We have an order from a university robotics lab for one outdoor research robot: a self-driving vehicle on a wheelchair-style base. It follows painted lanes on grass, avoids barrels and drives to satellite waypoints. It's a single build at a middle price. They'll pay for it to work on trial day, not for looks.

It must take 9 kg of payload, strapped on, up a 15% ramp a few metres long, do at least 5 km/h on the level, and run three hours on 24 V batteries at 220 W average. It has to fit a door 750 mm wide and 2 m high, and stay under 1 m long and 120 kg without payload. Leave 80 mm under it, and let it turn round in a 3 m lane. Expect showers. A button on the robot and a radio stop from 30 m away must each halt it within 1.5 m on the level and hold it on the ramp, with the computer still running. With dead batteries, two people must be able to push it. It also needs a joystick, an all-round camera view from at least 1.5 m up, the laptop reachable without tools, and batteries that come out with the body left on.

The lab supplies a front scanner (155 wide, 156 deep, 187 high, two M6 threads in each side), a small scanner (60 mm square, four M3 threads on a 40 mm square), two antennas with 5/8-11 threads, a camera with a 1/4-20 thread and a laptop 215 x 280 x 32. They also want a holder at the front left for their 12 mm marker rods, 1 kg at most. We're a sheet-metal and machine shop, so nothing that needs a mould or a press die, and only one person here welds.

**Design reasoning**

## What the ramp asks for

I size everything at the limit: 120 kg plus 9 kg is 129 kg. On a 15% ramp the slope takes 129 × 9.81 × 0.1483 = 188 N, and grass at 5% rolling drag adds 63 N. At a 198 mm wheel radius that is 50 N m, or 25 N m on each of two driven wheels. I take half the mass on each axle, so each wheel carries about 316 N.

## Main choices

| Question | Chosen | Rejected, and why |
|---|---|---|
| Front wheels | Steered by a motor | Casters take no side force. On a 15% cross slope the nose pulls 94 N downhill, 540 mm ahead of the drive axle. Drives 548 mm apart would need 18 N m each just to stay straight. |
| Reduction | Two spur stages | A self-locking worm holds the ramp without a brake, but a dead robot could not be pushed. |
| All-round view | One camera under a curved mirror | Several cameras see finer detail, but each needs its own lead and video input. |
| Body | Screwed panels on tapped angles | Welding 1.9 mm aluminium distorts it, and ties up our one welder. |

## Driving, holding and stopping

Each rear wheel has a 24 V, 210 W motor with 0.73 N m rated and 2.1 N m peak. Two stages of 17 to 96 teeth give 31.9 to 1. At 90% efficiency the wheel gets 21 N m rated and 60 N m peak. The ramp's 25 N m is above rated, which is acceptable for a few metres but not for a long climb. At 2,750 rpm the wheel turns at 86 rpm, or 6.4 km/h.

- **Teeth:** 60 N m on the output gear's 60 mm pitch radius is 1,000 N. On a 17 mm face at module 1.25 that bends the pinion's teeth at about 155 MPa, modest for case-hardened 16MnCr5, which bears about 430 at the tooth root.
- **Shaft:** the wheel's middle is 22 mm outside the middle of the outer 6204 bearing. Three times the static load gives 21 N m, and a sideways skid adds 0.8 × 316 N × 198 mm = 50 N m. Together that is 90 MPa in the 20 mm shaft, or 112 with the drive's 60 N m of torque. Even tripled at the keyway, it stays below half of the 750 at which tempered 42CrMo4 yields.
- **Brakes:** a 1 N m spring brake on each motor gives 64 N m at the wheels together. The ramp needs 188 N × 0.198 m = 37 N m. A latching lever releases each brake for pushing.

In a stop the brakes pull 64 / 0.198 = 323 N. The rotors act like another 27 kg, so the robot slows at 323 / 156 = 2.1 m/s². From 1.79 m/s it needs 0.8 m, and 1.1 m with a 0.2 s delay. This assumes that the tyres grip. Wet grass may give less, so the controller is to be set to cap the speed at 5.2 km/h; stopping in 1.5 m then takes 0.86 m/s² instead of 1.4.

## Steering without scrub

Each kingpin stands over its wheel's contact patch, so bumps do not twist the steering. Turning at standstill costs about 3.7 N m per wheel (2/3 × 0.8 × 316 N × 22 mm patch radius at 2 bar), and I take 4.

A central lever moves two tie rods. At 41° of lever the inner wheel stands at 55° and the outer at 32°, so all four wheels roll about nearly one centre, 615 mm from the robot's middle plane. Straight ahead the lever needs 7.4 N m. At full lock the inner linkage is less favourable: 4 × (117/62 + 69/84) = 10.8 N m. The worm gearmotor gives 12 N m rated and 24 peak, and holds its setting unpowered. So that a dead robot can still be steered, its worm ends in an 8 mm hexagon socket. A ball-ended key with a 300 mm blade, not in the model yet but to be packed with the robot, reaches it under the left rail, about 10° off the worm's axis. The main switch is off while the key is in. A pin stops the lever at 43°.

## Frame and batteries

Two 50 × 25 × 2.5 rails in S355 carry everything. Half of 129 kg at mid-wheelbase on one rail, tripled for bumps, gives 256 N m and about 60 MPa, and up to three times that at the drilled holes, against S355's yield of 355.

Two 12 V, 35 Ah batteries hang low between the axles in a box on four M8 bolts. The box with its lid's rear overhang is 225 mm long, and the tyres leave 232, so it comes out sideways under the body. It must first sink about 65 mm, to 30 above the ground, to pass under the steering lever's bolts, and then move 60 mm forward into the gap between the tyres. That is lower than most trolley jacks reach, so the wheels stand on blocks for this job.

A steel block with a turned spigot, welded into the left rail's front socket, holds a 12 mm marker rod upright. Its bore is 50 mm deep and drained, and an M8 bolt clamps the rod. Pointing forward, a 1 kg rod would reach a metre past the apron at shin height, where it could hurt someone, and would spoil the length and the turn. Upright, it stands 6 mm behind the front scanner's field. A long one hides 3° from the small scanner, just behind square on the left. The right socket stays free.

## Seeing far enough to stop

The front scanner looks level at 445 mm. The small one sits on the mast at about 980 mm, tilted 27° down, so its beam meets the ground 980 / tan 27° = 1.9 m ahead of it, beyond the stopping distance. The mirror's tip is at 1.80 m. Mast and antenna frame are 28 mm pipe in clamps, so the small scanner's height and tilt can be changed with a hex key and a spanner.

## Rain, heat and leads

Both roof seams are closed with sealing tape. The rear one laps downhill; the front one does not, and relies on its tape. The hatch sits on a gasket. A fan blows filtered air in through the right wall, and it leaves through slots in the floor. Mast leads enter the roof through a blind grommet pierced to fit them, and the antenna leads run down inside the rear posts.

Drives and electronics have separate breakers. Button and radio each open the drive contactor and the controller's enable loop, and contacts on the contactor cut the brakes' supply. The laptop's branch stays live. The motor controller's five plugs are keyed differently, and so are the brakes' and encoders' plugs beside the motors. The left and right encoder leads can still be swapped, which damages nothing and shows in the first test with the wheels raised.

## Materials and processes for a single build

| Pieces | Material | Process, and what it asks |
|---|---|---|
| Rails, cross tubes | S355 box | Sawn and jig drilled; dowels place the housings and hangers for welding |
| Forks | S355, 4.76 mm | Laser cut, four bends |
| Steering plate, lever, arms | S235, 4.76 mm | Laser cut, flat |
| Battery box, apron | DC01, 1.52 mm | Laser cut, folded |
| Rim halves | DC01, 1.9 mm | Spun on three formers; open profiles, 3 mm bends |
| Gear cases, covers | 6061-T6 | Milled, with related seats in one set-up |
| Gears | 16MnCr5 | Hobbed, case hardened, bores ground |
| Output shafts | 42CrMo4 | Turned, keyways milled |
| Panels, floor | 5052-H32, 1.9 and 3.04 mm | Laser cut, folded |
| Corner angles | 6063-T6 | Sawn, tapped M4 |
| Pipes | S235, 28 × 1.5 | Sawn |
| Mirror tube | Acrylic | Sawn |
| Brake covers | ASA | Printed |

Motors, brakes, bearings, tyres, controller, joystick and the pipes' tee and swivel joints are bought. No piece that we make needs a mould or a press die.

## Assembly and service

Weld and coat the chassis, then hang the controller, the gearmotors and forks with their wheels, and the steering. The battery box follows. The equipped floor bolts to four posts on the rails, then come walls, roof, mast and antenna frame. Front and rear panels close last, after the wiring. Two quarter-turn latches open the hatch. Its opening, 221 × 321, lets the laptop out once its strap is undone.

## Check against the brief

Two changes that the tests below may call for are not in the model: knobbly tyres for wet grass, and lithium iron phosphate batteries with their charger.

| Target | Verdict |
|---|---|
| 9 kg up 15% | Torque met for short climbs: 25 N m needed, 60 peak. Grip on wet grass and roof sag under the payload to be tested. Straps run from the rear posts to two lashing eyes |
| 5 km/h | Met: 5.2 as capped, 6.4 uncapped. The cap leaves only 4%, so it is to be set by a timed run on grass |
| 3 h at 220 W | 840 Wh / 220 W = 3.8 h nominal, but only about 3 h at this current, which leaves no margin for age or cold; to be tested. The bays take no larger lead-acid block, so lithium iron phosphate batteries of the same size, with a charger to suit, are to be worked out before release |
| Door 750 × 2,000; length 1 m | Met: 633 wide over joystick and hub, 1,828 high, about 880 long, with or without a marker rod |
| 120 kg | To be weighed: budget 100 kg, estimate nearer 109 |
| 80 mm clearance | Met: 92 at the forks, 95 at the battery box |
| Turn in 3 m | Met: 2.3 m circle over the joystick |
| Stop in 1.5 m | 0.8 m with grip at the capped speed, 1.1 m without the cap; to be tested, and wet grass may miss it, which would call for the knobbly tyres |
| Hold on the ramp | Brakes met: 64 N m against 37. Only the rear wheels are braked, so grip on wet grass is to be tested: they need 188 / 632 = 0.30, and more with the nose downhill. If they slide, they need knobbly tyres of the same size, which also help the climb, and a second test |
| Radio stop at 30 m | Receiver rated 50 m; to be tested |
| Computer on after a stop | Met: its branch bypasses the contactor |
| Joystick | Met: on a post at the right wall |
| Marker rods, 1 kg | Met: 40 MPa in the holder's 16 mm spigot under a shake of three times the rod's weight, against S235's yield of 235, for a solid steel rod 1.13 m long. Upright, its tip is at 1.42 m; a lighter rod can be 1.7 m long and still pass the door, but beyond 1.5 m it also hides 3° of the camera's all-round view |
| Pushing by hand | Brakes release by lever. The worm keeps the steering where it stopped, and lifting the nose to change direction would mean about 60 kg, so the worm is turned with its key and the nose stays down; to be tested |
| Camera at 1.5 m | Met: 1.80 m; mast sway to be tested |
| Laptop without tools | Met: the latches turn by hand, and 215 × 280 passes the 221 × 321 opening |
| Batteries out, body on | Met, with the wheels on blocks |
| Showers | To be tested |
| Lab's devices | Mounts drawn for the M6, M3, 5/8-11 and 1/4-20 threads. The lab has to confirm where the front scanner's M6 threads sit before its brackets are cut |
| Middle price | Not costed; the cut gears are the likeliest overrun, so they are to be priced before release |

design.py (build123d, millimetres) builds the pieces and their assembly, and ends with product, the parts list, where each made piece names the folder of its shop programs. Its other words: bodies: what moves as one, the first standing still; joins: how the copies of a body hold; joints: a tree, each at 0 in the pose drawn; loops: pins that close a linkage; couples: gears, screws, belts and cables; rolls: how it runs on the floor; cables: drawn only; order: each copy with the way it comes from, and how far; show: about six seconds of the product at work; along: threaded on before the wire is fixed; carries: the load of its use; yearly: how many are made in a year; spec: the ratings, loads, sizes and flows of such a product; drives: what moves each axis; tools: tool points with their payload. Part 1 of 5:

FILE: design.py
"""Outdoor navigation research robot on a power-steered wheelchair base. x runs rearward, y to the robot's right, z up."""

import math
from functools import cache

from build123d import *


# Stock sheet
THIN, SKIN, MEDIUM, PLATE, THICK = 1.52, 1.9, 3.04, 4.76, 6.35

# Axes
FRONT_X, KINGPIN_Y, FRONT_R, FRONT_W = 34, 238, 110, 65  # tyre 2.50-4
REAR_X, REAR_Y, REAR_R, REAR_W = 574, 274, 198, 68  # tyre 2.50-10
SPOKE_TURN = 37.5

# Chassis
RAIL_W, RAIL_H, RAIL_WALL, RAIL_CORNER = 25, 50, 2.5, 4
RAIL_OUT, RAIL_Z0, RAIL_X0, RAIL_X1 = 227, 295, 18, 665
RAIL_IN, RAIL_Y, RAIL_Z1, RAIL_Z = RAIL_OUT - RAIL_W, RAIL_OUT - RAIL_W / 2, RAIL_Z0 + RAIL_H, RAIL_Z0 + RAIL_H / 2
CROSS_X, CROSS_BOLT_Y, RIVET_HOLE, RIVET_HEAD = (118, 445, 645), 140, 7, 1
APRON_Z, TRAY_Z = RAIL_Z1 + RIVET_HEAD, RAIL_Z0 - RIVET_HEAD  # both sheets lie on the heads of rivet nuts
HANDLE_X, HANDLE_Z, HANDLE_OUT, HANDLE_D, HANDLE_BEND = (103, 295), 331, 263, 15.875, 24  # 5/8 inch rod
SEAT_POST_X = (150, 535)
FOOTREST_Z, SOCKET_L, STUB_L, STUB_HALF, STUB_BORE, STUB_DEPTH = 312, 21, 28, 28, 12, 50
REFLECTOR_X, REFLECTOR_Z = 71, 318
APRON_HALF, APRON_PATH = 178, [(130, APRON_Z + THIN), (-24, APRON_Z + THIN), (-91, 281), (-103, 242)]
RIB_Y, RIB_Z = 163, 325
DOWEL_D, DOWEL_L, DOWEL_SLIP = 4, 8, 4.1  # dowels that place the pieces for welding
HOUSING_DOWEL_Z, HANGER_DOWEL_X, ARM_DOWEL = (303, 335), (489, 589), (-18, 0)

# Battery box
BOX_X0, BOX_X1, BOX_Z0, BOX_Z1 = 207, 422, 95, 284
BOX_X = (BOX_X0 + BOX_X1) / 2
EAR_X, EAR_W, EAR_BOLT_Z, EAR_SLEEVE_D = (249, 380), 40, 313, 14
BOX_HANDLE_Z, BOX_HANDLE_SIZE = 190, (110, 25, 32)  # span, width and reach
LID_OVER, LID_SKIRT, LID_HOLE_X = 10, 24, 392
BATTERY_PLUG_Z = (298, 346)
BATTERY_L, BATTERY_W, BATTERY_H, BATTERY_Y, POLE_OFFSET = 197, 130, 158, 128, (78, 40)  # 12 V 35 Ah block, 170 over its posts
HOLD_DOWN_Y, HOLD_DOWN_L, FUSE_PITCH, BOX_END_IN, PAD_T = 57, 175, 40, 3, 6  # each bay takes a battery of BCI group U1, up to 132 wide
PAD_W, PAD_Z, SIDE_PAD_L, SIDE_PAD_T = 40, BOX_Z0 + 80, 60, 10
BATTERY_TOP = BOX_Z0 + THIN + BATTERY_H

# Steering
FORK_HALF, FORK_W, FORK_TOP, FORK_BOTTOM, FORK_SHOULDER = 39, 56, 236, 92, 17
ARM_TOP, ARM_EYE = FORK_TOP + PLATE, (-72, 84)
BELL_Z, HOUSING_TOP, KINGPIN_BEARING_Z, KINGPIN_SHOULDER = 243, 376, 244, 377.4
KINGPIN_NECK, KINGPIN_JOURNAL, KINGPIN_STUB = 337, 14, 5
LEVER_X, LEVER_EYE, LEVER_SWING = 39, (110, 54), 41
LEVER_STOP, STOP_PIN_R, STOP_PIN_D, HORN_R = LEVER_SWING + 2, 48, 14, 58
LEVER_HUB_TOP, LEVER_PIN_Z, STEER_PCD, STEER_PLATE_HALF = 280, 266, 56, 45
SPACER_D, SPACER_BORE, SPACER_L = 12, 8.2, 11
BALL_W, ROD_END_L, ROD_ENGAGED = 12, 36, 13  # rod ends DIN ISO 12240-4 M8
LINK_Z = ARM_TOP + SPACER_L + BALL_W / 2
LINK_L = math.dist((FRONT_X + ARM_EYE[0], KINGPIN_Y - ARM_EYE[1]), (LEVER_X + LEVER_EYE[0], LEVER_EYE[1]))
TIE_ROD_L = LINK_L - 2 * (ROD_END_L - ROD_ENGAGED)

# Wheels
FRONT_BEAD, FRONT_LIP, FRONT_HUB_D, FRONT_BOLT_R, FRONT_FLANGE_R, FRONT_VALVE_Z = 50, 61, 32, 35, 42, 9  # 4 inch bead seat
FRONT_HUB_HALF = FORK_HALF - SPACER_L
REAR_BEAD, REAR_LIP, REAR_WEB, REAR_BOLT_R, REAR_VALVE_Z, REAR_SPLIT = 127, 140, 102, 113, 11, 7  # 10 inch bead seat
RIM_DEPTH, RIM_FLARE, RIM_BEND = 22, 3, 3
STAR_R, STAR_TIP, STAR_TOP, STAR_RECESS = 124.8, 26, 38, 27
STAR_BOSS, STAR_BOSS_D = 4, 84
WINDOW_ROOT, WINDOW_ROUND, WINDOW_ANGLE, BLEND_FROM, BLEND_R, WINDOW_TURNS = 60, 30, 68, 12, 28, (60, 180, 300)

# Gearmotor, in distances from the robot's middle plane
PINION_Z, WHEEL_Z, MODULE_1, MODULE_2, BACKLASH = 17, 96, 1, 1.25, 0.08
COUNTER_X = -MODULE_2 * (PINION_Z + WHEEL_Z) / 2
MOTOR_X = COUNTER_X + MODULE_1 * (PINION_Z + WHEEL_Z) / 2
RATIO = (WHEEL_Z / PINION_Z) ** 2
CASE_Y, COVER_Y, CASE_WALL, CASE_R = 167, 215, 12, (76, 64)
NOSE_D, NOSE_L, NOSE_BORE, NOSE_SHOULDER, CLIP_AT = 62, 53.5, 41, (44, 46), 4.15
PINION_Y, PINION_W, FIRST_WHEEL_Y, COUNTER_Y, GEAR_Y, SHAFT_D, SHAFT_END = 181, 11, 180, 171, 195, 20, 300
OUTPUT_BEARING_Y, SEAL_Y, SLEEVE_Y = (221, 245), 268, 259
GEAR_KEY_Y, WHEEL_KEY_Y, COUNTER_KEY_Y, PINION_KEY_Y = 209.5, 285.5, 186.5, 186.5
GEAR_KEY_L, WHEEL_KEY_L, COUNTER_KEY_L = 20, 25, 12
MOTOR_D, MOTOR_L, MOTOR_PILOT, MOTOR_PCD = 100, 105, 40, 64
BRAKE_D, BRAKE_L, BRAKE_PCD, CUP_PCD, CUP_L = 56, 29, 48, 80, 50
RELEASE_L, RELEASE_W, RELEASE_SWING, CUP_FLAT, CUP_LEAD_Z, CUP_LEAD_HOLE = 140, 12, 30, 34.5, (24, 38), 8
HANGER_BOLTS = [(x, y) for x in (-46, 46) for y in (-25, 25)]
CONTROLLER_AT, CONTACTOR_AT, TRAY_HOLE = (565, 35), (560, -110), (482, 0)
CONTROLLER_SOCKETS = {name: (-40, 38 * k) for k, name in enumerate(("battery", "left", "right", "control", "steering"), -2)}
CONTROLLER_STEP, CONTROLLER_PLUG, PLUG_DEPTH = 20, (22, 30, 40), 6
CODE_RIB, CODE_Y = 2, {name: 4 * k for k, name in enumerate(CONTROLLER_SOCKETS, -2)}  # the coding rib in each socket: size and place
LEAD_PLUG_X, LEAD_PLUG_Z = 470, (215, 245)

# Body
BODY_L, BODY_HALF, BODY_Z0, BODY_Z1 = 710, 242, 350, 656
FRONT_KNEE, FRONT_EDGE, REAR_EDGE, REAR_KNEE, REAR_Z0 = 576, 61, 602, 513, 382
ARCH_X0, ARCH_X1, ARCH_Z = 388, 412, 416
INSIDE = BODY_HALF - SKIN
FLOOR_Z, FLOOR_FLANGE, FLOOR_ROW, FLOOR_HOLE = 420, 28, 436, (478, 0)
FLOOR_TOP = FLOOR_Z + MEDIUM
ANGLE, ANGLE_WALL, CORNER_HOLE = 20, 4, 12
FRONT_ANGLE_Z, FRONT_ROWS, FRONT_SIDE_ROWS = (358, 570), (369, 432, 496, 559), (440, 543)
REAR_ANGLE_Z, REAR_ROWS, REAR_SIDE_ROWS = (420, 505), (436, 489), (448, 477)
TOP_RAIL_X, TOP_RAIL_SIZE, TOP_RAIL_TOP_X, TOP_RAIL_LINE = (70, 595), (15, 50), (110, 260, 405, 555), 231
TOP_RAIL_ROWS = {632: (87, 287, 378, 517, 578), 613: (517, 573)}
FLANGE_SIDE_X, FLANGE_END_Y, CHAMFER_SCREW_Y, CHAMFER_SCREW_DOWN = (38, 94, 355, 672), 205, (146, 185), 15
ROOF_ROW_X, ROOF_ROW_Y = 588, (18, 146, 185)
LAP, TAPE_W, TAPE_T, TAPE_GAP = 28, 20, 1.5, 1.2  # the roof's two laps and their sealing tape
HATCH_X0, HATCH_X1, HATCH_HALF, HINGE_Y, HINGE_PITCH, HINGE_ARM, HINGE_T, KNUCKLE = 152, 392.5, 170, 80, 40, 15, 1.5, 5
HATCH_OVER, GASKET_W, GASKET_T, GASKET_GAP = 9.5, 6, 3, 2
HATCH_TOP = BODY_Z1 + GASKET_GAP + SKIN
CROSS_ANGLE_X, CROSS_ANGLE_HALF = (147, HATCH_X1 + HINGE_ARM), 180
MAST_GROMMET, MAST_HOLE, MAST_LEADS = (125, 108), 20, ((3, 3.5, 4), (4, -3, 3), (-3.5, 0, 5))  # video, camera supply, scanner: place and diameter
PULL_X, PULL_HOLE, SIDE_GROMMET, SIDE_HOLE = HATCH_X0 + 32, 30, (75, 510), 16
LATCH_Y, LATCH_NECK, LATCH_BEZEL = 60, 19, 3
FAN_AT, FAN_SIZE, FAN_T, FAN_FLANGE, FAN_PITCH, FAN_BORE, FAN_HUB, FILTER_T, GUARD_WIRE = (330, 535), 120, 25, 4, 105, 115.6, 42, 10, 1.6  # axial fan 120 x 25
OUTLET_X, OUTLET_SLOT, OUTLET_PITCH, OUTLET_COUNT = 666, (36, 8), 14, 26
EYE_Y, EYE_DOWN = 120, 100
SHELF_X, SHELF_HALF, SHELF_TOP, SHELF_SCREW, SHELF_WINDOW = (142, 408), 172, 545, (95, 186), (98, 124)
LAPTOP, LAPTOP_LIFT, CLIP_REACH, CLIP_PITCH = (215, 280, 32), 4, 16, 40
STRAP_X, STRAP_W, STRAP_T = -48, 25, 1.5
SHELF_MID = sum(SHELF_X) / 2
BOARD_AT, BOARD_SIZE, BOARD_HOLES, BOARD_LIFT = (585, 130), (120, 90), [(x, y) for x in (-55, 0, 55) for y in (-40, 40)], 10
BOARD_PLUGS = {"supply": (-38, -36), "coil": (-16, -36), "button": (16, -36), "radio": (38, -36), "radio supply": (50, -20), "battery": (-4, 8),
               "left encoder": (-38, 36), "right encoder": (-16, 36), "joystick": (16, 36), "controller": (38, 36), "usb": (59, 0)}
BOARD_T = 1.6
CONTROLS_Z, SWITCH_Y, CHARGE_Y, BREAKER_Y = 478, -60, -145, {"Drive": -5, "Auxiliary": -105, "Charging": -185}  # on the rear panel
SWITCH_DEPTH, SWITCH_NECK, BREAKER_DEPTH, BREAKER_NECK = 40, 22, 32, 12
XLR_HOLE, XLR_SCREWS, XLR_FLANGE, XLR_DEPTH = 23.8, [(-9.5, 12), (9.5, -12)], 3.5, 22  # XLR panel cut-out, D size
UNITS = {  # place on the floor, then length, width and height
    "Converter 12 V": ((SHELF_MID, -105), (120, 90, 45)),
    "Converter 5 V": ((228, 118), (60, 60, 30)),
    "Converter 24 V": ((462, 100), (80, 60, 30)),
    "Fuse block": ((SHELF_MID, -34), (110, 45, 32)),
    "Fuse block 12 V": ((SHELF_MID, 14), (110, 45, 32)),
    "Video capture": ((322, 118), (60, 50, 22)),
    "USB hub": ((SHELF_MID, 62), (120, 45, 22)),
    "Satellite receiver": ((555, -135), (150, 100, 45)),
    "Gyro": ((REAR_X, 0), (90, 90, 58)),
}
UNIT_EAR, UNIT_EAR_T = 14, 3

# Front scanner
SICK_X0, SICK_X1, SICK_HALF, SICK_Z0, SICK_Z1, SICK_BROW, SICK_AXIS = -97, 59, 77.5, 385, 572, 501, -30
BRACKET_X, BRACKET_ROWS, BRACKET_FOOT_Y, BRACKET_PITCH = 34, (465, 525), 101, 24

# Pipework
PIPE_D, PIPE_WALL, JOINT_D = 28, 1.5, 33.2  # 28 mm modular pipe
TEE_W, TEE_L, TEE_GAP, TEE_BOLT, TEE_SEAT = 39.6, 66, 30, 22, 13
SOCKET_D, SOCKET_H, SOCKET_FLOOR, SOCKET_SCREW_Z = 44, 50, 14, 36
PIPE_Z0 = FLOOR_TOP + SOCKET_FLOOR
MAST_X, MAST_Y, MAST_Z, MAST_BAR_HALF = 93, 101, 1429, 124
CLAMP_PITCH, CLAMP_L, CLAMP_R, CLAMP_BORE, CLAMP_SLIT, CAMERA_CLAMP_Z = 40, 28, 17, PIPE_D + 0.2, 7, (1544, 1573)
POST_X, POST_Y, POST_TOP, REAR_BAR_Z = 432, 210, 908, 856
POST_HOLE_Z, POST_HOLE_D, POST_TURN = (600, 800), 14, 35
POST_LEADS = {"left antenna": (0, 0, 4), "right antenna": (1, 1, 4), "radio": (-1, 1, 4), "radio supply": (1, -1, 3), "button": (-1, -1, 4)}  # corner of the hole and diameter
SEAL_SPREAD, GROMMET_SPREAD = 2.7, 2.1
POLE_X, POLE_D, POLE_WALL, POLE_FOOT_Z, POLE_Z0, POLE_Z1, STUD_COLLAR, ADAPTER_L = POST_X + CLAMP_PITCH, 25, 1.5, 865, 910, 1178, 4, 33
STUD_D, STUD_PITCH, STUD_L = 15.875, 2.309, 16  # antenna thread 5/8-11 UNC
ADAPTER_THREAD, ADAPTER_DRILLED = STUD_L + 4, STUD_L + 10
ANTENNA_Z = POLE_Z1 + STUD_COLLAR
RADIO_Y, RADIO_SIZE, RADIO_PITCH = 116, (44, 80, 55), 40
PIVOT_X, PIVOT_Z, TILT, ARM_FROM, ARM_TO, ARM_BOLTS, SCANNER_AT, SCANNER_PITCH = 54, 948, 27, 26, 150, (84, 137), 77, 40

# Camera head
CAMERA_X0, CAMERA_X1, CAMERA_Z0, CAMERA_Z1, CAMERA_AXIS = -9, 112, 1602, 1719, 33
CAMERA_IN = (CLAMP_PITCH + PIPE_D) / 2
WING_Z, CAMERA_SCREW_Y, CAMERA_SCREW_Z, CHEEK_SCREW_X = (1610, 1708), 25, (1627, 1709), (10, 56)
LID_T, LID_BOSS, RING_H, RING_FLOOR, RING_PCD = 7, 18, 11, 7, 48
TUBE_D, TUBE_WALL, TUBE_L, CAP_D, CAP_T, CAP_RECESS, MIRROR_D, MIRROR_H, NEEDLE_L = 60, 2, 89, 76, 5, 2, 54, 20, 54
MIRROR_A, MIRROR_B, NEEDLE_D = 26, 33, 6  # half axes of the hyperbola; its outer focus is the lens, 75 under the tip
LENS_HOLE, NEEDLE_HOLE, NEEDLE_THREAD, RING_SEAT = 38, 3.2, 8, (6, 4.5)
TRIPOD_D, TRIPOD_PITCH, TRIPOD_L, TRIPOD_DOWN = 6.35, 1.27, 9.5, 45  # camera thread 1/4-20 UNC
TUBE_Z = CAMERA_Z1 + LID_T + RING_FLOOR

# Joystick
STICK_BAR_D, STICK_SPACER, STICK_SADDLE, STICK_POST_Z, STICK_POST_BOLTS = 22, 4, 2, (343, 600), (560, 586)
STICK_POST_SCREW_Z = (400, 528)
STICK_POST_X, STICK_POST_Y = CORNER_HOLE, BODY_HALF + STICK_SPACER + STICK_BAR_D / 2
STICK_ARM_X, STICK_ARM_Z, STICK_ARM_BOLTS, POD_SCREW_X = (-45, 70), 620, (-12, 14), (-30, 30)
POD_Y, POD_Z, POD_HALF, STICK_X, STICK_Z = STICK_POST_Y + STICK_BAR_D + 2 * STICK_SADDLE + MEDIUM, 627, 35, 24, 692

SIDES = (-1, 1)  # left, right
X, Y, Z = Vector(1, 0, 0), Vector(0, 1, 0), Vector(0, 0, 1)
UP = (Align.CENTER, Align.CENTER, Align.MIN)
PITCH = {3: 0.5, 4: 0.7, 5: 0.8, 6: 1, 8: 1.25, 10: 1.5, 12: 1.75}
TIGHT = 0.02  # bearing seats N7 in bores, and gears on their shafts
PIN_TIGHT = 0.03  # dowels ISO 2338 m6
CLINCH = {3: (4.2, 6.3, 1.5), 4: (5.4, 7.9, 2)}  # self-clinching nuts: hole, body and height
WELD_NUT = {6: (11, 5, 8), 8: (14, 6.5, 10.5)}  # DIN 929: across flats, height and hole
KEYWAY = {2: (1.2, 1), 5: (3, 2.3), 6: (3.5, 2.8)}  # DIN 6885: depth in the shaft and in the hub


# ---------------------------------------------------------------- sketches and features


def at(point, z=Z, x=None):
    """A place with its z axis, and if it matters its x axis."""
    return Location(Plane(origin=point, z_dir=z) if x is None else Plane(origin=point, x_dir=x, z_dir=z))


def polar(r, angle, *rest):
    return (r * math.cos(math.radians(angle)), r * math.sin(math.radians(angle)), *rest)


def ring_of(r, count, start=0, z=0, x=0):
    return [Vector(polar(r, start + k * 360 / count, z)) + X * x for k in range(count)]


def outline(points, plane=Plane.XY):
    """A face through corners (u, v). A third size rounds the corner, or chamfers it if negative."""
    corners = []
    for before, here, after in zip([points[-1], *points], points, [*points[1:], points[0]]):
        p, size = Vector(here[:2]), here[2] if len(here) > 2 else 0
        a, b = (Vector(before[:2]) - p).normalized(), (Vector(after[:2]) - p).normalized()
        half = math.radians(a.get_angle(b)) / 2
        back = size / math.tan(half) if size > 0 else -size
        crest = p + (a + b).normalized() * (size / math.sin(half) - size) if size > 0 else None
        corners.append((p + a * back, crest, p + b * back))
    edges = []
    for (start, crest, end), following in zip(corners, [*corners[1:], corners[0]]):
        if (end - start).length > 1e-6:
            edges.append(Edge.make_line(start, end) if crest is None else Edge.make_three_point_arc(start, crest, end))
        if (following[0] - end).length > 1e-6:
            edges.append(Edge.make_line(end, following[0]))
    face = Face(Wire(edges))
    return plane * (face if face.normal_at().Z > 0 else -face)


def half_section(points):
    """Corners (radius, z) of a round piece."""
    return outline(points, Plane.XZ)


def strip(path, t, r, plane):
    """The section of a bent sheet: path lies on one face, the metal to its left, r is the inside radius."""
    p = [Vector(q) for q in path]
    ways = [(b - a).normalized() for a, b in zip(p, p[1:])]
    near, far = [], []
    for q, a, b in zip(p, [ways[0], *ways], [*ways, ways[-1]]):
        turn = a.cross(b).Z
        other = q + Z.cross(a + b) * (t / (1 + a.dot(b)))
        radii = (0, 0) if abs(turn) < 1e-9 else (r + t, r) if turn > 0 else (r, r + t)
        near.append((q.X, q.Y, radii[0]))
        far.append((other.X, other.Y, radii[1]))
    return outline(near + far[::-1], plane)


def hull(a, ra, b, rb, plane=Plane.XY):
    """Two circles and their common tangents."""
    a, b = Vector(a), Vector(b)
    way = (b - a).normalized()
    lean = math.degrees(math.acos((ra - rb) / (b - a).length))
    left, right = way.rotate(Axis.Z, lean), way.rotate(Axis.Z, -lean)
    return plane * Face(Wire([Edge.make_three_point_arc(a + left * ra, a - way * ra, a + right * ra), Edge.make_line(a + right * ra, b + right * rb),
                              Edge.make_three_point_arc(b + right * rb, b + way * rb, b + left * rb), Edge.make_line(b + left * rb, a + left * ra)]))


def gear_outline(module, teeth, plane):
    """Involute teeth of 20 degrees, one on the x axis."""
    r = module * teeth / 2
    base, root, tip = r * math.cos(math.radians(20)), r - 1.25 * module, r + module

    def involute(radius):
        angle = math.acos(min(base / radius, 1))
        return math.tan(angle) - angle

    def flank(radius, side, turn):
        return polar(radius, turn + side * math.degrees((math.pi * module / 2 - BACKLASH) / (2 * r) + involute(r) - involute(radius)))

    foot, edges = max(base, root), []
    for turn in [k * 360 / teeth for k in range(teeth)]:
        for side in SIDES:
            edges.append(Edge.make_three_point_arc(flank(foot, side, turn), flank(r, side, turn), flank(tip, side, turn)))
            if foot > root:
                edges.append(Edge.make_line(flank(root, side, turn), flank(foot, side, turn)))
        edges.append(Edge.make_line(flank(tip, -1, turn), flank(tip, 1, turn)))
        edges.append(Edge.make_line(flank(root, 1, turn), flank(root, -1, turn + 360 / teeth)))
    return plane * Face(Wire.combine(edges)[0])


def rods(points, along, d, length, mode=Mode.ADD):
    with Locations(*[at(p, along) for p in points]):
        Cylinder(d / 2, length, align=UP, mode=mode)


def holes(points, along, d, depth):
    rods(points, along, d, depth, Mode.SUBTRACT)


def blind_threads(points, along, d, depth):
    """Tapped holes, drilled two pitches deeper."""
    holes(points, along, d, depth)
    holes(points, along, round(d - PITCH[d] + 0.01, 1), depth + 2 * PITCH[d])


def block(x0, x1, y0, y1, z0, z1, mode=Mode.ADD):
    with Locations(((x0 + x1) / 2, (y0 + y1) / 2, (z0 + z1) / 2)):
        Box(abs(x1 - x0), abs(y1 - y0), abs(z1 - z0), mode=mode)


def cut(*sizes):
    block(*sizes, mode=Mode.SUBTRACT)


def rounded(x0, x1, y0, y1, r, z=0):
    return outline([(x0, y0, r), (x1, y0, r), (x1, y1, r), (x0, y1, r)], Plane.XY.offset(z))


def hexagon(af, z=0):
    return outline([polar(af / math.sqrt(3), 60 * k) for k in range(6)], Plane.XY.offset(z))


def shaft_keyway(d, width, length, z):
    with Locations(at((d / 2 - KEYWAY[width][0], 0, z), X, Z)):
        add(make_key(width, length, broken=False), mode=Mode.SUBTRACT)


def hub_keyway(d, width, z0, z1):
    cut(0, d / 2 + KEYWAY[width][1], -width / 2, width / 2, z0, z1)


def key_place(d, width, z):
    return at((d / 2 - KEYWAY[width][0], 0, z), X, Z)


def tube(d, wall, length):
    Cylinder(d / 2, length, align=UP)
    Cylinder(d / 2 - wall, length, align=UP, mode=Mode.SUBTRACT)


# ---------------------------------------------------------------- standard parts

ACROSS_FLATS = {3: 5.5, 4: 7, 5: 8, 6: 10, 8: 13, 10: 16}
KEY_SIZE = {3: 2.5, 4: 3, 5: 4, 6: 5, TRIPOD_D: 5, 8: 6}


def shank(d, length):
    point = min(0.12 * d, 0.6)
    return [(0, -length), (d / 2, -length, -point), (d / 2, 0)]


@cache
def make_screw(standard, d, length):
    with BuildPart() as screw:
        if standard == "ISO7380":
            r, h = {3: 5.7, 4: 7.6, 5: 9.5, 6: 10.5, TRIPOD_D: 11.1}[d] / 2, 0.55 * d
            revolve(half_section([*shank(d, length), (r, 0), (r, 0.15 * h), (0.75 * r, 0.75 * h, 0.5 * r), (0.45 * r, h), (0, h)]), Axis.Z)
            extrude(hexagon(KEY_SIZE[d] * 0.8, h), -0.6 * h, mode=Mode.SUBTRACT)
        elif standard == "ISO4762":
            revolve(half_section([*shank(d, length), ((1.5 * d + 1) / 2, 0), ((1.5 * d + 1) / 2, d, -0.1 * d), (0, d)]), Axis.Z)
            extrude(hexagon(KEY_SIZE[d], d), -0.55 * d, mode=Mode.SUBTRACT)
        elif standard == "ISO4017":
            revolve(half_section([*shank(d, length), (0, 0)]), Axis.Z)
            extrude(hexagon(ACROSS_FLATS[d]), {6: 4, 8: 5.3}[d])
        elif standard == "ROD":
            revolve(half_section([*shank(d, length), (0, 0)]), Axis.Z)
        else:  # ISO4026
            revolve(half_section([*shank(d, length), (0, 0)]), Axis.Z)
            extrude(hexagon(d / 2), -0.5 * d, mode=Mode.SUBTRACT)
    return screw.part


@cache
def make_nut(standard, d):
    af, h = ACROSS_FLATS[d], {3: 2.4, 4: 3.2, 5: 4.7, 6: 5.2, 8: 6.8, 10: 8.4}[d]
    with BuildPart() as nut:
        if standard == "DIN315":
            Cone(d, 0.9 * d, 1.3 * d, align=UP)
            extrude(outline([(-0.7 * d, 0.4 * d), (0.7 * d, 0.4 * d), (2.6 * d, 2 * d, 1.5), (1.8 * d, 2.7 * d, 1.5), (0.7 * d, 1.3 * d), (-0.7 * d, 1.3 * d),
                             (-1.8 * d, 2.7 * d, 1.5), (-2.6 * d, 2 * d, 1.5)], Plane.XZ), 0.2 * d, both=True)
        elif standard == "DIN1587":
            extrude(hexagon(af), 0.8 * d)
            revolve(half_section([(0, 0), (0.475 * af, 0), (0.475 * af, 2 * d, 0.46 * af), (0, 2 * d)]), Axis.Z)
        else:
            extrude(hexagon(af), d / 2 if standard == "ISO4035" else h)
            if standard == "ISO10511":
                Cylinder(0.46 * af, {4: 5, 5: 6.2, 6: 7, 8: 9.2, 10: 11.4}[d], align=UP)
        holes([(0, 0, 0)], Z, d, 1.2 * d if standard == "DIN1587" else 3 * d)
    return nut.part


@cache
def make_ring(bore, outside, length):
    """Washers, plain sleeves and straps."""
    with BuildPart() as ring:
        tube(outside, (outside - bore) / 2, length)
    return ring.part


@cache
def make_bearing_ring(bore, outside, width, inner):
    split = bore + 0.32 * (outside - bore)
    r0, r1 = (bore / 2, split / 2) if inner else (split / 2 + 0.3, outside / 2)
    edge = (-0.3, 0) if inner else (0, -0.3)
    with BuildPart() as ring:
        revolve(half_section([(r0, 0, edge[0]), (r1, 0, edge[1]), (r1, width, edge[1]), (r0, width, edge[0])]), Axis.Z)
    return ring.part


@cache
def make_key(width, length, broken=True):  # DIN 6885 A
    with BuildPart() as key:
        with BuildSketch():
            SlotOverall(length, width)
        extrude(amount=width)
        if broken:
            chamfer(key.faces().sort_by(Axis.Z)[0].edges() + key.faces().sort_by(Axis.Z)[-1].edges(), 0.05 * width)
    return key.part


@cache
def make_pin(d, length):
    with BuildPart() as pin:
        revolve(half_section([(0, 0), (d / 2, 0, -0.4), (d / 2, length, -0.4), (0, length)]), Axis.Z)
    return pin.part


@cache
def make_clinch_nut(d):
    hole, body, h = CLINCH[d]
    with BuildPart() as nut:
        revolve(half_section([(d / 2, -0.9), (hole / 2, -0.9), (hole / 2, 0), (body / 2, 0), (body / 2, h), (d / 2, h)]), Axis.Z)
    return nut.part


@cache
def make_rivet_nut():
    """M5, without the collar that folds up behind the wall as it is set."""
    with BuildPart() as nut:
        revolve(half_section([(2.8, RIVET_HEAD), (5, RIVET_HEAD), (5, 0), (RIVET_HOLE / 2, 0), (RIVET_HOLE / 2, -12, -0.4), (2.5, -12), (2.5, -6.5), (2.8, -6.5)]), Axis.Z)
    return nut.part


@cache
def make_weld_nut(d):
    af, h, hole = WELD_NUT[d]
    with BuildPart() as nut:
        extrude(hexagon(af), h)
        rods([(0, 0, 0)], -Z, hole - 0.1, 0.8)
        holes([(0, 0, -1)], Z, d, h + 1)
    return nut.part


@cache
def make_saddle(d, across, t, bar):
    """A washer, t thick in the middle, with a hollow for a bar that lies along its x axis."""
    with BuildPart() as saddle:
        tube(across, (across - 1.1 * d) / 2, t + bar / 2 - math.sqrt(bar**2 - (across - 2) ** 2) / 2)
        holes([(-across, 0, t + bar / 2)], X, bar, 2 * across)
    return saddle.part


@cache
def make_eye_bolt():  # M6
    with BuildPart() as bolt:
        revolve(half_section([*shank(6, 13), (10, 0), (10, 2.7), (2.2, 6), (0, 6)]), Axis.Z)
        with Locations(at((0, 0, 18), Y)):
            Torus(14, 4)
    return bolt.part


@cache
def make_standoff():
    with BuildPart() as standoff:
        extrude(hexagon(ACROSS_FLATS[3]), BOARD_LIFT)
        holes([(0, 0, 0)], Z, 3, BOARD_LIFT)
    return standoff.part


@cache
def make_grommet(hole, bore, t):
    r, lip = hole / 2, {8: 10, 16: 21, 20: 26, 40: 48, 50: 58}[hole] / 2
    with BuildPart() as grommet:
        revolve(half_section([(bore / 2, 2, 0.4), (lip, 2, 0.8), (lip, 0), (r, 0), (r, -t), (lip, -t), (lip, -t - 2, 0.8), (bore / 2, -t - 2, 0.4)]), Axis.Z)
    return grommet.part


@cache
def make_mast_grommet():
    """A blind grommet, pierced for its three leads."""
    with BuildPart() as grommet:
        add(make_grommet(MAST_HOLE, MAST_HOLE - 4, SKIN))
        rods([(0, 0, 0)], -Z, MAST_HOLE, SKIN)
        for x, y, d in MAST_LEADS:
            holes([(x, y)], -Z, d, SKIN)
    return grommet.part


@cache
def make_kingpin_bush():
    r = KINGPIN_JOURNAL / 2
    with BuildPart() as bush:
        revolve(half_section([(r, -11), (r + 1, -11, -0.4), (r + 1, 0), (r + 4, 0), (r + 4, 1), (r, 1, -0.3)]), Axis.Z)
    return bush.part


@cache
def make_shaft_seal():  # DIN 3760 A 30 x 47 x 7
    with BuildPart() as seal:
        revolve(half_section([(22.9, 0), (23.5, 0.7), (23.5, 6.3), (22.9, 7), (21.2, 7), (21.2, 2), (17.1, 2), (17.3, 6.6), (16.6, 6.6), (15, 5), (16.5, 2), (16.5, 0)]), Axis.Z)
    return seal.part


@cache
def make_circlip():  # DIN 472 47 x 1.75
    with BuildPart() as ring:
        with BuildSketch():
            Circle(24.75)
            with Locations((0, -0.9)):
                Circle(21.2, mode=Mode.SUBTRACT)
            with Locations((-6.2, -20.3), (6.2, -20.3)):
                Circle(3.2)
                Circle(1.25, mode=Mode.SUBTRACT)
            Rectangle(7.3, 50, align=(Align.CENTER, Align.MAX), mode=Mode.SUBTRACT)
        extrude(amount=1.75)
    return ring.part


@cache
def make_rod_end():
    with BuildPart() as body:
        Cylinder(11, 9)
        rods([(6, 0, 0)], X, 8.9, 8)
        rods([(13, 0, 0)], X, 12.5, ROD_END_L - 13)
        extrude(Plane.YZ.offset(ROD_END_L) * hexagon(14), -5)
        holes([(ROD_END_L, 0, 0)], -X, 8, 16)
        Sphere(7.97, mode=Mode.SUBTRACT)
    return body.part


@cache
def make_rod_end_ball():
    with BuildPart() as ball:
        Sphere(7.94)
        Box(20, 20, BALL_W, mode=Mode.INTERSECT)
        Cylinder(4, BALL_W, mode=Mode.SUBTRACT)
    return ball.part


@cache
def make_hinge_leaf(side):
    """side 1 is the fixed leaf, which is cranked down to the roof and holds the pin; z = 0 is the hatch's top."""
    foot = BODY_Z1 - HATCH_TOP if side > 0 else 0
    with BuildPart() as leaf:
        block(side * 2.8, side * (HINGE_ARM + 7), -30, 30, foot, foot + HINGE_T)
        block(side * 2.8, side * (2.8 + HINGE_T), -30, 30, foot, HINGE_T)
        for y in (-30, -6, 18) if side > 0 else (-17.9, 6.1):
            wide = 12 if side > 0 else 11.8
            block(0, side * 3, y, y + wide, 0, HINGE_T)
            rods([(0, y, KNUCKLE / 2 + 0.1)], Y, KNUCKLE, wide)
        rods([(0, -30, KNUCKLE / 2 + 0.1)], Y, 2.6 if side > 0 else 2.7, 60, Mode.ADD if side > 0 else Mode.SUBTRACT)
        holes([(side * HINGE_ARM, s * HINGE_PITCH / 2, foot) for s in SIDES], Z, 4.5, HINGE_T)
    return leaf.part


# ---------------------------------------------------------------- chassis


HOUSING_DOWELS, HANGER_DOWELS = [(FRONT_X, z) for z in HOUSING_DOWEL_Z], [(x, RAIL_Z) for x in HANGER_DOWEL_X]


def box_tube(length):
    extrude(rounded(-RAIL_W / 2, RAIL_W / 2, -RAIL_H / 2, RAIL_H / 2, RAIL_CORNER), length)
    extrude(rounded(RAIL_WALL - RAIL_W / 2, RAIL_W / 2 - RAIL_WALL, RAIL_WALL - RAIL_H / 2, RAIL_H / 2 - RAIL_WALL, RAIL_CORNER - RAIL_WALL), length, mode=Mode.SUBTRACT)


@cache
def make_side_rail():
    """It lies along its z axis, with y up."""
    with BuildPart() as rail:
        box_tube(RAIL_X1 - RAIL_X0)
        for xs, z, d in ((HANDLE_X, HANDLE_Z, 16), (EAR_X, EAR_BOLT_Z, EAR_SLEEVE_D)):
            holes([(-RAIL_W / 2, z - RAIL_Z, x - RAIL_X0) for x in xs], X, d, RAIL_W)
        holes([(-RAIL_W / 2, z - RAIL_Z, x - RAIL_X0) for x, z in HOUSING_DOWELS + HANGER_DOWELS], X, DOWEL_D - PIN_TIGHT, RAIL_W)
        holes([(0, RAIL_H / 2, x - RAIL_X0) for x in SEAT_POST_X], -Y, 12, RAIL_WALL)
    return rail.part


@cache
def make_cross_tube():
    with BuildPart() as cross:
        box_tube(2 * RAIL_IN)
        holes([(0, RAIL_H / 2, RAIL_IN + s * CROSS_BOLT_Y) for s in SIDES], -Y, RIVET_HOLE, RAIL_WALL)
    return cross.part


@cache
def make_rail_cap():
    with BuildPart() as cap:
        extrude(rounded(-RAIL_W / 2, RAIL_W / 2, -RAIL_H / 2, RAIL_H / 2, RAIL_CORNER), MEDIUM)
        holes([(0, FOOTREST_Z - RAIL_Z)], Z, 14.1, MEDIUM)
    return cap.part


@cache
def make_rail_plug():
    with BuildPart() as plug:
        extrude(rounded(-RAIL_W / 2, RAIL_W / 2, -RAIL_H / 2, RAIL_H / 2, RAIL_CORNER), 4)
        extrude(rounded(RAIL_WALL - RAIL_W / 2, RAIL_W / 2 - RAIL_WALL, RAIL_WALL - RAIL_H / 2, RAIL_H / 2 - RAIL_WALL, 2), -12)
        extrude(rounded(-8, 8, -20, 20, 2), -12, mode=Mode.SUBTRACT)
    return plug.part


@cache
def make_kingpin_housing():
    """The bell takes a 6003 bearing, the neck a flanged bush; the flat lies on the rail."""
    bore, seat, top, rail = (35 - TIGHT) / 2, KINGPIN_BEARING_Z + 10 - BELL_Z, HOUSING_TOP - BELL_Z, RAIL_Z1 - BELL_Z
    neck, bush = KINGPIN_NECK + 6 - BELL_Z, KINGPIN_JOURNAL / 2 + 1
    with BuildPart() as housing:
        revolve(half_section([(bore, 0, -0.5), (22, 0, -0.8), (22, 15, 6), (14, 24, 5), (14, rail), (10, rail + 10), (10, top, -0.5), (bush, top),
                              (bush, neck), (9, neck), (9, seat + 1.5), (15, seat + 1.5), (15, seat), (bore, seat)]), Axis.Z)
        cut(-15, 15, KINGPIN_Y - RAIL_OUT, 15, RAIL_Z0 - BELL_Z, top)
        holes([(0, 0, z - BELL_Z) for z in HOUSING_DOWEL_Z], Y, DOWEL_SLIP, 15)
    return housing.part


@cache
def make_seat_post():
    h = FLOOR_Z - RAIL_Z1
    with BuildPart() as post:
        revolve(half_section([(0, -4), (5.9, -4, -0.5), (5.9, 0), (9, 0), (9, 14), (15, 30), (15, h, -1), (0, h)]), Axis.Z)
        blind_threads([(0, 0, h)], -Z, 8, 20)
    return post.part


@cache
def make_grab_handle():
    span, reach = HANDLE_X[1] - HANDLE_X[0], HANDLE_OUT - RAIL_IN
    with BuildPart() as handle:
        with BuildLine() as path:
            FilletPolyline((-span / 2, 0), (-span / 2, reach), (span / 2, reach), (span / 2, 0), radius=HANDLE_BEND)
        with BuildSketch(Plane((-span / 2, 0, 0), z_dir=Y)):
            Circle(HANDLE_D / 2)
        sweep(path=path.line)
    return handle.part


@cache
def make_footrest_socket():
    with BuildPart() as socket:
        revolve(half_section([(0, -4), (7, -4, -0.5), (7, 0), (14, 0), (14, SOCKET_L, -0.8), (8, SOCKET_L, -0.5), (8, SOCKET_L - 15), (0, SOCKET_L - 15)]), Axis.Z)
    return socket.part


@cache
def make_footrest_stub():
    """A block that holds a marker rod upright; its x points down. It stays below the front panel, which is drawn off forward."""
    with BuildPart() as stub:
        revolve(half_section([(0, -14), (7.97, -14, -0.8), (7.97, 0), (0, 0)]), Axis.Z)
        extrude(rounded(-STUB_HALF, STUB_HALF, -12.5, 12.5, 2), STUB_L)
        chamfer(stub.faces().sort_by(Axis.Z)[-1].edges(), 1)
        holes([(-STUB_HALF, 0, STUB_BORE)], X, 13, STUB_DEPTH)
        holes([(0, 0, STUB_BORE)], X, 4, STUB_HALF)  # drain
        holes([(0, 0, STUB_L)], -Z, 8, STUB_L - STUB_BORE)
    return stub.part


@cache
def make_reflector():
    with BuildPart() as reflector:
        extrude(rounded(-21, 21, -15, 15, 3), 14)
        chamfer(reflector.faces().sort_by(Axis.Z)[-1].edges(), 1)
        rods([(7, -15, 7)], -Y, 5, 20)  # the stud of its holder
    return reflector.part


@cache
def make_gearbox_hanger():
    """Its origin is the wheel's axis; the gearmotor's nose is lifted into the slot."""
    rail, top, slot = RAIL_Z0 - REAR_R, RAIL_Z1 - REAR_R - 8, NOSE_D / 2 + 0.3
    with BuildPart() as hanger:
        extrude(outline([(-62, -42, 8), (62, -42, 8), (62, 42, 15), (30, rail, 15), (30, top, 4), (-105, top, 4), (-105, rail, 15), (-62, 30, 30)]), THICK)
        holes([(0, 0, 0)], Z, 2 * slot, THICK)
        extrude(outline([(-slot, 0), (-slot, -39), (-slot - 3, -42), (slot + 3, -42), (slot, -39), (slot, 0)]), THICK, mode=Mode.SUBTRACT)
        holes(HANGER_BOLTS, Z, 9, THICK)
        holes([(x - REAR_X, z - REAR_R) for x, z in HANGER_DOWELS], Z, DOWEL_SLIP, THICK)
    return hanger.part


@cache
def make_steering_plate():
    with BuildPart() as plate:
        extrude(rounded(-STOP_PIN_R - 16, CROSS_X[0] + RAIL_W / 2 - LEVER_X, -STEER_PLATE_HALF, STEER_PLATE_HALF, 10), PLATE)
        holes([(0, 0, 0)], Z, 26, PLATE)
        holes(ring_of(STEER_PCD / 2, 3, 60), Z, 6.6, PLATE)
        holes([(-STOP_PIN_R, 0)], Z, STOP_PIN_D + 0.2, PLATE)
    return plate.part


@cache
def make_steering_stop():
    """It hangs from the steering plate between the lever's horns."""
    with BuildPart() as pin:
        Cylinder(STOP_PIN_D / 2, RAIL_Z0 - FORK_TOP + 2, align=UP)
    return pin.part


@cache
def make_apron():
    with BuildPart() as apron:
        extrude(strip(APRON_PATH, THIN, 3, Plane.XZ), APRON_HALF, both=True)
        holes([(CROSS_X[0], s * CROSS_BOLT_Y, APRON_Z) for s in SIDES], Z, 6, THIN)
    return apron.part


@cache
def make_apron_rib():
    """Flat: its y is the robot's height. The apron lies on its upper edge, and the steering works below it."""
    root, down = CROSS_X[0] - RAIL_W / 2, (Vector(APRON_PATH[2]) - Vector(APRON_PATH[1])).normalized()
    bend = Vector(APRON_PATH[1]) + Z.cross(down - X) * (THIN / (1 - down.X))
    tip = bend + down * 70
    with BuildPart() as rib:
        extrude(outline([(root, APRON_Z), (bend.X, APRON_Z, 5), (tip.X, tip.Y, 3), (tip.X + 8, tip.Y - 8, 3), (-15, RIB_Z, 20), (root - 25, RIB_Z, 10), (root, RAIL_Z0 + 5)]), PLATE)
    return rib.part


CONTROLLER_SCREWS = [(CONTROLLER_AT[0] + 45 * a, CONTROLLER_AT[1] + 85 * b) for a in SIDES for b in SIDES]
CONTACTOR_SCREWS = [(CONTACTOR_AT[0] + 20 * a, CONTACTOR_AT[1]) for a in SIDES]


@cache
def make_controller_tray():
    with BuildPart() as tray:
        extrude(rounded(CROSS_X[1] - 12, CROSS_X[2] + 12, -152, 152, 6), SKIN)
        holes([(x, s * CROSS_BOLT_Y) for x in CROSS_X[1:] for s in SIDES], Z, 6, SKIN)
        holes(CONTROLLER_SCREWS + CONTACTOR_SCREWS, Z, 4.5, SKIN)
        holes([TRAY_HOLE], Z, 40, SKIN)
    return tray.part


@cache
def make_motor_controller():
    """Its sockets face up, in a step along the front. A rib in each lets only its own plug in."""
    w, length, _ = CONTROLLER_PLUG
    with BuildPart() as case:
        extrude(rounded(-55, 55, -100, 100, 6), 44)
        for y in range(-84, 85, 14):
            cut(-55, 55, y - 4, y + 4, 36, 44)
        cut(-55, -20, -100, 100, CONTROLLER_STEP, 44)
        for name, (x, y) in CONTROLLER_SOCKETS.items():
            extrude(plug_outline(x, y, w + 0.2, length + 0.2, CONTROLLER_STEP), -PLUG_DEPTH, mode=Mode.SUBTRACT)
            with Locations((x + w / 2, y + CODE_Y[name], CONTROLLER_STEP - PLUG_DEPTH)):
                Box(2 * CODE_RIB, CODE_RIB, PLUG_DEPTH, align=UP)
        holes([(x - CONTROLLER_AT[0], y - CONTROLLER_AT[1]) for x, y in CONTROLLER_SCREWS], Z, 4, 9)
    return case.part


def plug_outline(x, y, w, length, z):
    """One corner is cut off as a key."""
    return outline([(x - w / 2, y - length / 2, -5), (x + w / 2, y - length / 2, 2), (x + w / 2, y + length / 2, 2), (x - w / 2, y + length / 2, 2)], Plane.XY.offset(z))


@cache
def make_controller_plug(name):
    w, length, h = CONTROLLER_PLUG
    with BuildPart() as plug:
        extrude(plug_outline(0, 0, w, length, 0), h)
        with Locations((w / 2, CODE_Y[name])):
            Box(2 * CODE_RIB + 0.4, CODE_RIB + 0.4, h, align=UP, mode=Mode.SUBTRACT)
    return plug.part


@cache
def make_contactor():
    with BuildPart() as case:
        extrude(rounded(-30, 30, -22, 22, 5), 42)
        rods([(-18, 0, 42), (18, 0, 42)], Z, 10, 6)
        rods([(0, -10, 42), (0, 10, 42)], Z, 6, 6)
        block(-52, -30, -18, 18, 6, 42)  # auxiliary contacts
        holes([(x - CONTACTOR_AT[0], 0) for x, _ in CONTACTOR_SCREWS], Z, 4, 9)
    return case.part


# ---------------------------------------------------------------- battery box


@cache
def make_battery_box():
    """Floor and side walls, with four ears that are bolted to the rails. A trolley jack lowers it on its flat underside, and it is drawn out sideways between the tyres."""
    half, top, wall = (BOX_X1 - BOX_X0) / 2, EAR_BOLT_Z + 15 - BOX_Z0, BOX_Z1 - BOX_Z0
    ears = [(x - BOX_X + u, *v) for x in EAR_X for u, v in ((-EAR_W / 2, (wall,)), (-EAR_W / 2, (top, 6)), (EAR_W / 2, (top, 6)), (EAR_W / 2, (wall,)))]
    with BuildPart() as box:
        extrude(strip([(-RAIL_IN, top), (-RAIL_IN, 0), (RAIL_IN, 0), (RAIL_IN, top)], THIN, 2, Plane.YZ), half, both=True)
        extrude(outline([(-half, 0), (-half, wall), *ears, (half, wall), (half, 0)], Plane.XZ), RAIL_IN + 1, both=True, mode=Mode.INTERSECT)
        holes([(x - BOX_X, -RAIL_IN, EAR_BOLT_Z - BOX_Z0) for x in EAR_X], Y, WELD_NUT[8][2], 2 * RAIL_IN)
        holes([(0, s * HOLD_DOWN_Y) for s in SIDES] + [(-80, 0), (80, 0)], Z, WELD_NUT[6][2], THIN)  # hold-down nuts and drains
    return box.part


@cache
def make_battery_box_end():
    half, h = RAIL_IN - THIN, BOX_Z1 - BOX_Z0 - THIN
    with BuildPart() as end:
        extrude(outline([(-half, 0, 2.5), (half, 0, 2.5), (half, h), (-half, h)]), THIN)
    return end.part


@cache
def make_battery_box_handle():
    span, width, reach = BOX_HANDLE_SIZE
    path = [(span / 2 + 25, MEDIUM), (span / 2, MEDIUM), (span / 2, reach), (-span / 2, reach), (-span / 2, MEDIUM), (-span / 2 - 25, MEDIUM)]
    with BuildPart() as handle:
        extrude(strip(path, MEDIUM, 4, Plane.XZ), width / 2, both=True)
    return handle.part

@cache
def make_battery_lid():
    hx, hy, corner = (BOX_X1 - BOX_X0) / 2 + LID_OVER, RAIL_IN + LID_OVER, 4.5
    with BuildPart() as lid:
        extrude(strip([(hy, THIN - LID_SKIRT), (hy, THIN), (-hy, THIN), (-hy, THIN - LID_SKIRT)], THIN, 2, Plane.YZ), hx - corner, both=True)
        extrude(strip([(hx, THIN - LID_SKIRT), (hx, THIN), (-hx, THIN), (-hx, THIN - LID_SKIRT)], THIN, 2, Plane.XZ), hy - corner, both=True)
        for x in EAR_X:
            for s in SIDES:
                cut(x - BOX_X - EAR_W / 2 - 1, x - BOX_X + EAR_W / 2 + 1, s * (RAIL_IN - 2.5), s * (RAIL_IN + 1), 0, THIN)
                cut(x - BOX_X - 9, x - BOX_X + 9, s * (RAIL_IN - 9), s * RAIL_IN, 0, THIN)  # for the ear's nut
        holes([(LID_HOLE_X - BOX_X, 0)], Z, 40, THIN)
    return lid.part


@cache
def make_hold_down():
    with BuildPart() as bar:
        extrude(rounded(-20, 20, -150, 150, 5), MEDIUM)
        holes([(0, s * HOLD_DOWN_Y) for s in SIDES], Z, 7, MEDIUM)
        holes([(0, s * FUSE_PITCH / 2) for s in SIDES], Z, 4.5, MEDIUM)
    return bar.part


@cache
def make_battery():
    with BuildPart() as battery:
        extrude(rounded(-BATTERY_L / 2, BATTERY_L / 2, -BATTERY_W / 2, BATTERY_W / 2, 5), BATTERY_H)
        chamfer(battery.faces().sort_by(Axis.Z)[0].edges(), 2)
        for s in SIDES:
            block(s * POLE_OFFSET[0] - 8, s * POLE_OFFSET[0] + 8, POLE_OFFSET[1] - 6, POLE_OFFSET[1] + 6, BATTERY_H, 170)
    return battery.part


@cache
def make_battery_pad():
    with BuildPart() as pad:
        Box(2 * (BATTERY_Y + BATTERY_W / 2) - 20, PAD_W, PAD_T, align=UP)
    return pad.part


@cache
def make_side_pad():
    """Takes up the battery's width, and keeps it against the hold-down's weld nut."""
    with BuildPart() as pad:
        Box(SIDE_PAD_L, PAD_W, SIDE_PAD_T, align=UP)
    return pad.part


@cache
def make_battery_plug():
    """Both halves, mated; they are parted before the box is lowered."""
    h = BATTERY_PLUG_Z[1] - BATTERY_PLUG_Z[0]
    with BuildPart() as plug:
        extrude(rounded(-14, 14, -15, 15, 3), h)
        extrude(rounded(-16, 16, -17, 17, 4, h / 2), 14)
    return plug.part


@cache
def make_main_fuse():
    with BuildPart() as holder:
        extrude(rounded(-18, 18, -32, 32, 4), 18)
        holes([(0, s * FUSE_PITCH / 2) for s in SIDES], Z, 4, 9)
    return holder.part


# ---------------------------------------------------------------- steering


@cache
def make_fork():
    """Its origin is the axle."""
    out, top, low = FORK_HALF + PLATE, FORK_TOP - FRONT_R, FORK_BOTTOM - FRONT_R
    path = [(out, low), (out, top - FORK_SHOULDER), (out - FORK_SHOULDER, top), (FORK_SHOULDER - out, top), (-out, top - FORK_SHOULDER), (-out, low)]
    with BuildPart() as fork:
        extrude(strip(path, PLATE, 5, Plane.YZ), FORK_W / 2, both=True)
        extrude(outline([(-FORK_W / 2, low, 18), (FORK_W / 2, low, 18), (FORK_W / 2, top), (-FORK_W / 2, top)], Plane.XZ), out + 1, both=True, mode=Mode.INTERSECT)
        for z, d in ((0, 8.3), (28, 12), (56, 16), (80, 8)):
            holes([(0, -out, z)], Y, d, 2 * out)
        holes([(0, 0, top)], -Z, 17, PLATE)
        holes([(*ARM_DOWEL, top)], -Z, DOWEL_D - PIN_TIGHT, PLATE)
    return fork.part


@cache
def make_steering_arm():
    with BuildPart() as arm:
        extrude(hull((0, 0), 20, ARM_EYE, 12), PLATE)
        holes([(0, 0)], Z, 17, PLATE)
        holes([ARM_DOWEL], Z, DOWEL_SLIP, PLATE)
        holes([ARM_EYE], Z, 8.2, PLATE)
    return arm.part


@cache
def make_kingpin():
    """Its origin is the collar's underside. The stub under the fork's crown takes a 4 mm fillet weld. It slides into its bearing, so that the fork comes off
    with one nut; that is drawn to 20 N m, on a washer that a pilot centres on the shoulder."""
    seat, neck, shoulder = [z - ARM_TOP for z in (KINGPIN_BEARING_Z, KINGPIN_NECK, KINGPIN_SHOULDER)]
    end, journal, pilot = -2 * PLATE - KINGPIN_STUB, KINGPIN_JOURNAL / 2 - 0.02, shoulder + 1.8
    with BuildPart() as pin:
        revolve(half_section([(0, end), (8.45, end, -0.8), (8.45, 0), (11, 0), (11, seat), (8.5 - TIGHT / 4, seat), (8.5 - TIGHT / 4, seat + 11), (8, seat + 13), (8, neck), (journal, neck + 8),
                              (journal, shoulder, -0.3), (5, shoulder), (5, pilot), (3.9, pilot), (3.9, pilot + 2), (5, pilot + 2), (5, shoulder + 16, -1), (1.5, shoulder + 16),
                              (0, shoulder + 14.5)]), Axis.Z)
    return pin.part


@cache
def make_steering_lever():
    """Its horns meet the stop just beyond the controller's range."""
    horn = 180 - LEVER_STOP - math.degrees(math.asin(STOP_PIN_D / 2 / STOP_PIN_R))
    half = [(LEVER_EYE[0] + 12, LEVER_EYE[1] + 18, 11), (10, 27, 10), polar(HORN_R, horn - 16, 4), polar(HORN_R, horn, 3), polar(28, horn, 8)]
    with BuildPart() as lever:
        extrude(outline(half + [(x, -y, r) for x, y, r in half[::-1]]), PLATE)
        extrude(outline([(32, 0, 7), (LEVER_EYE[0] - 8, -36, 7), (LEVER_EYE[0] - 8, 36, 7)]), PLATE, mode=Mode.SUBTRACT)
        holes([(0, 0)], Z, 18.2, PLATE)
        holes([(LEVER_EYE[0], s * LEVER_EYE[1]) for s in SIDES], Z, 8.2, PLATE)
    return lever.part


@cache
def make_lever_hub():
    h = LEVER_HUB_TOP - ARM_TOP
    with BuildPart() as hub:
        revolve(half_section([(6, -PLATE), (9, -PLATE, -0.5), (9, 0), (12, 0), (12, h, -0.5), (6, h, -0.5)]), Axis.Z)
        holes([(0, -12, LEVER_PIN_Z - ARM_TOP)], Y, 5 - PIN_TIGHT, 24)
    return hub.part


@cache
def make_tie_rod():
    with BuildPart() as rod:
        revolve(half_section([(0, 0), (4, 0, -0.6), (4, TIE_ROD_L, -0.6), (0, TIE_ROD_L)]), Axis.Z)
    return rod.part


STEER_WORM = (30, 21)


@cache
def make_steering_motor():
    with BuildPart() as case:
        revolve(half_section([(6.05, 0), (37, 0), (37, 36, 5), (15, 36), (15, 46, 2), (0, 46), (0, 34), (6.05, 34)]), Axis.Z)
        rods([(STEER_WORM[0], -34, STEER_WORM[1])], Y, 28, 84)
        rods([(STEER_WORM[0], STEER_PLATE_HALF + 4, STEER_WORM[1])], Y, 54, 92)
        holes(ring_of(STEER_PCD / 2, 3, 60), Z, 6, 14)
        extrude(Plane((STEER_WORM[0], -34, STEER_WORM[1]), z_dir=-Y) * hexagon(8), -8, mode=Mode.SUBTRACT)  # the worm's end, for the hand key
    return case.part


@cache
def make_steering_shaft():
    with BuildPart() as shaft:
        revolve(half_section([(0, 252 - RAIL_Z0), (5.99, 252 - RAIL_Z0, -0.6), (5.99, 33.9), (0, 33.9)]), Axis.Z)
        holes([(0, -6, LEVER_PIN_Z - RAIL_Z0)], Y, 5, 12)
    return shaft.part


# ---------------------------------------------------------------- wheels


def rim_path(web, bead, lip, depth):
    """The face of a rim half that the other half and the tyre lie on."""
    return [(web, 0), (bead, 0), (bead, depth), (lip, depth + RIM_FLARE)]


FRONT_RIM = rim_path(FRONT_HUB_D / 2 + 0.1, FRONT_BEAD, FRONT_LIP, RIM_DEPTH)
OUTER_RIM, INNER_RIM = [rim_path(REAR_WEB, REAR_BEAD, REAR_LIP, RIM_DEPTH + s * REAR_SPLIT) for s in SIDES]
STAR_FOOT = REAR_SPLIT + SKIN
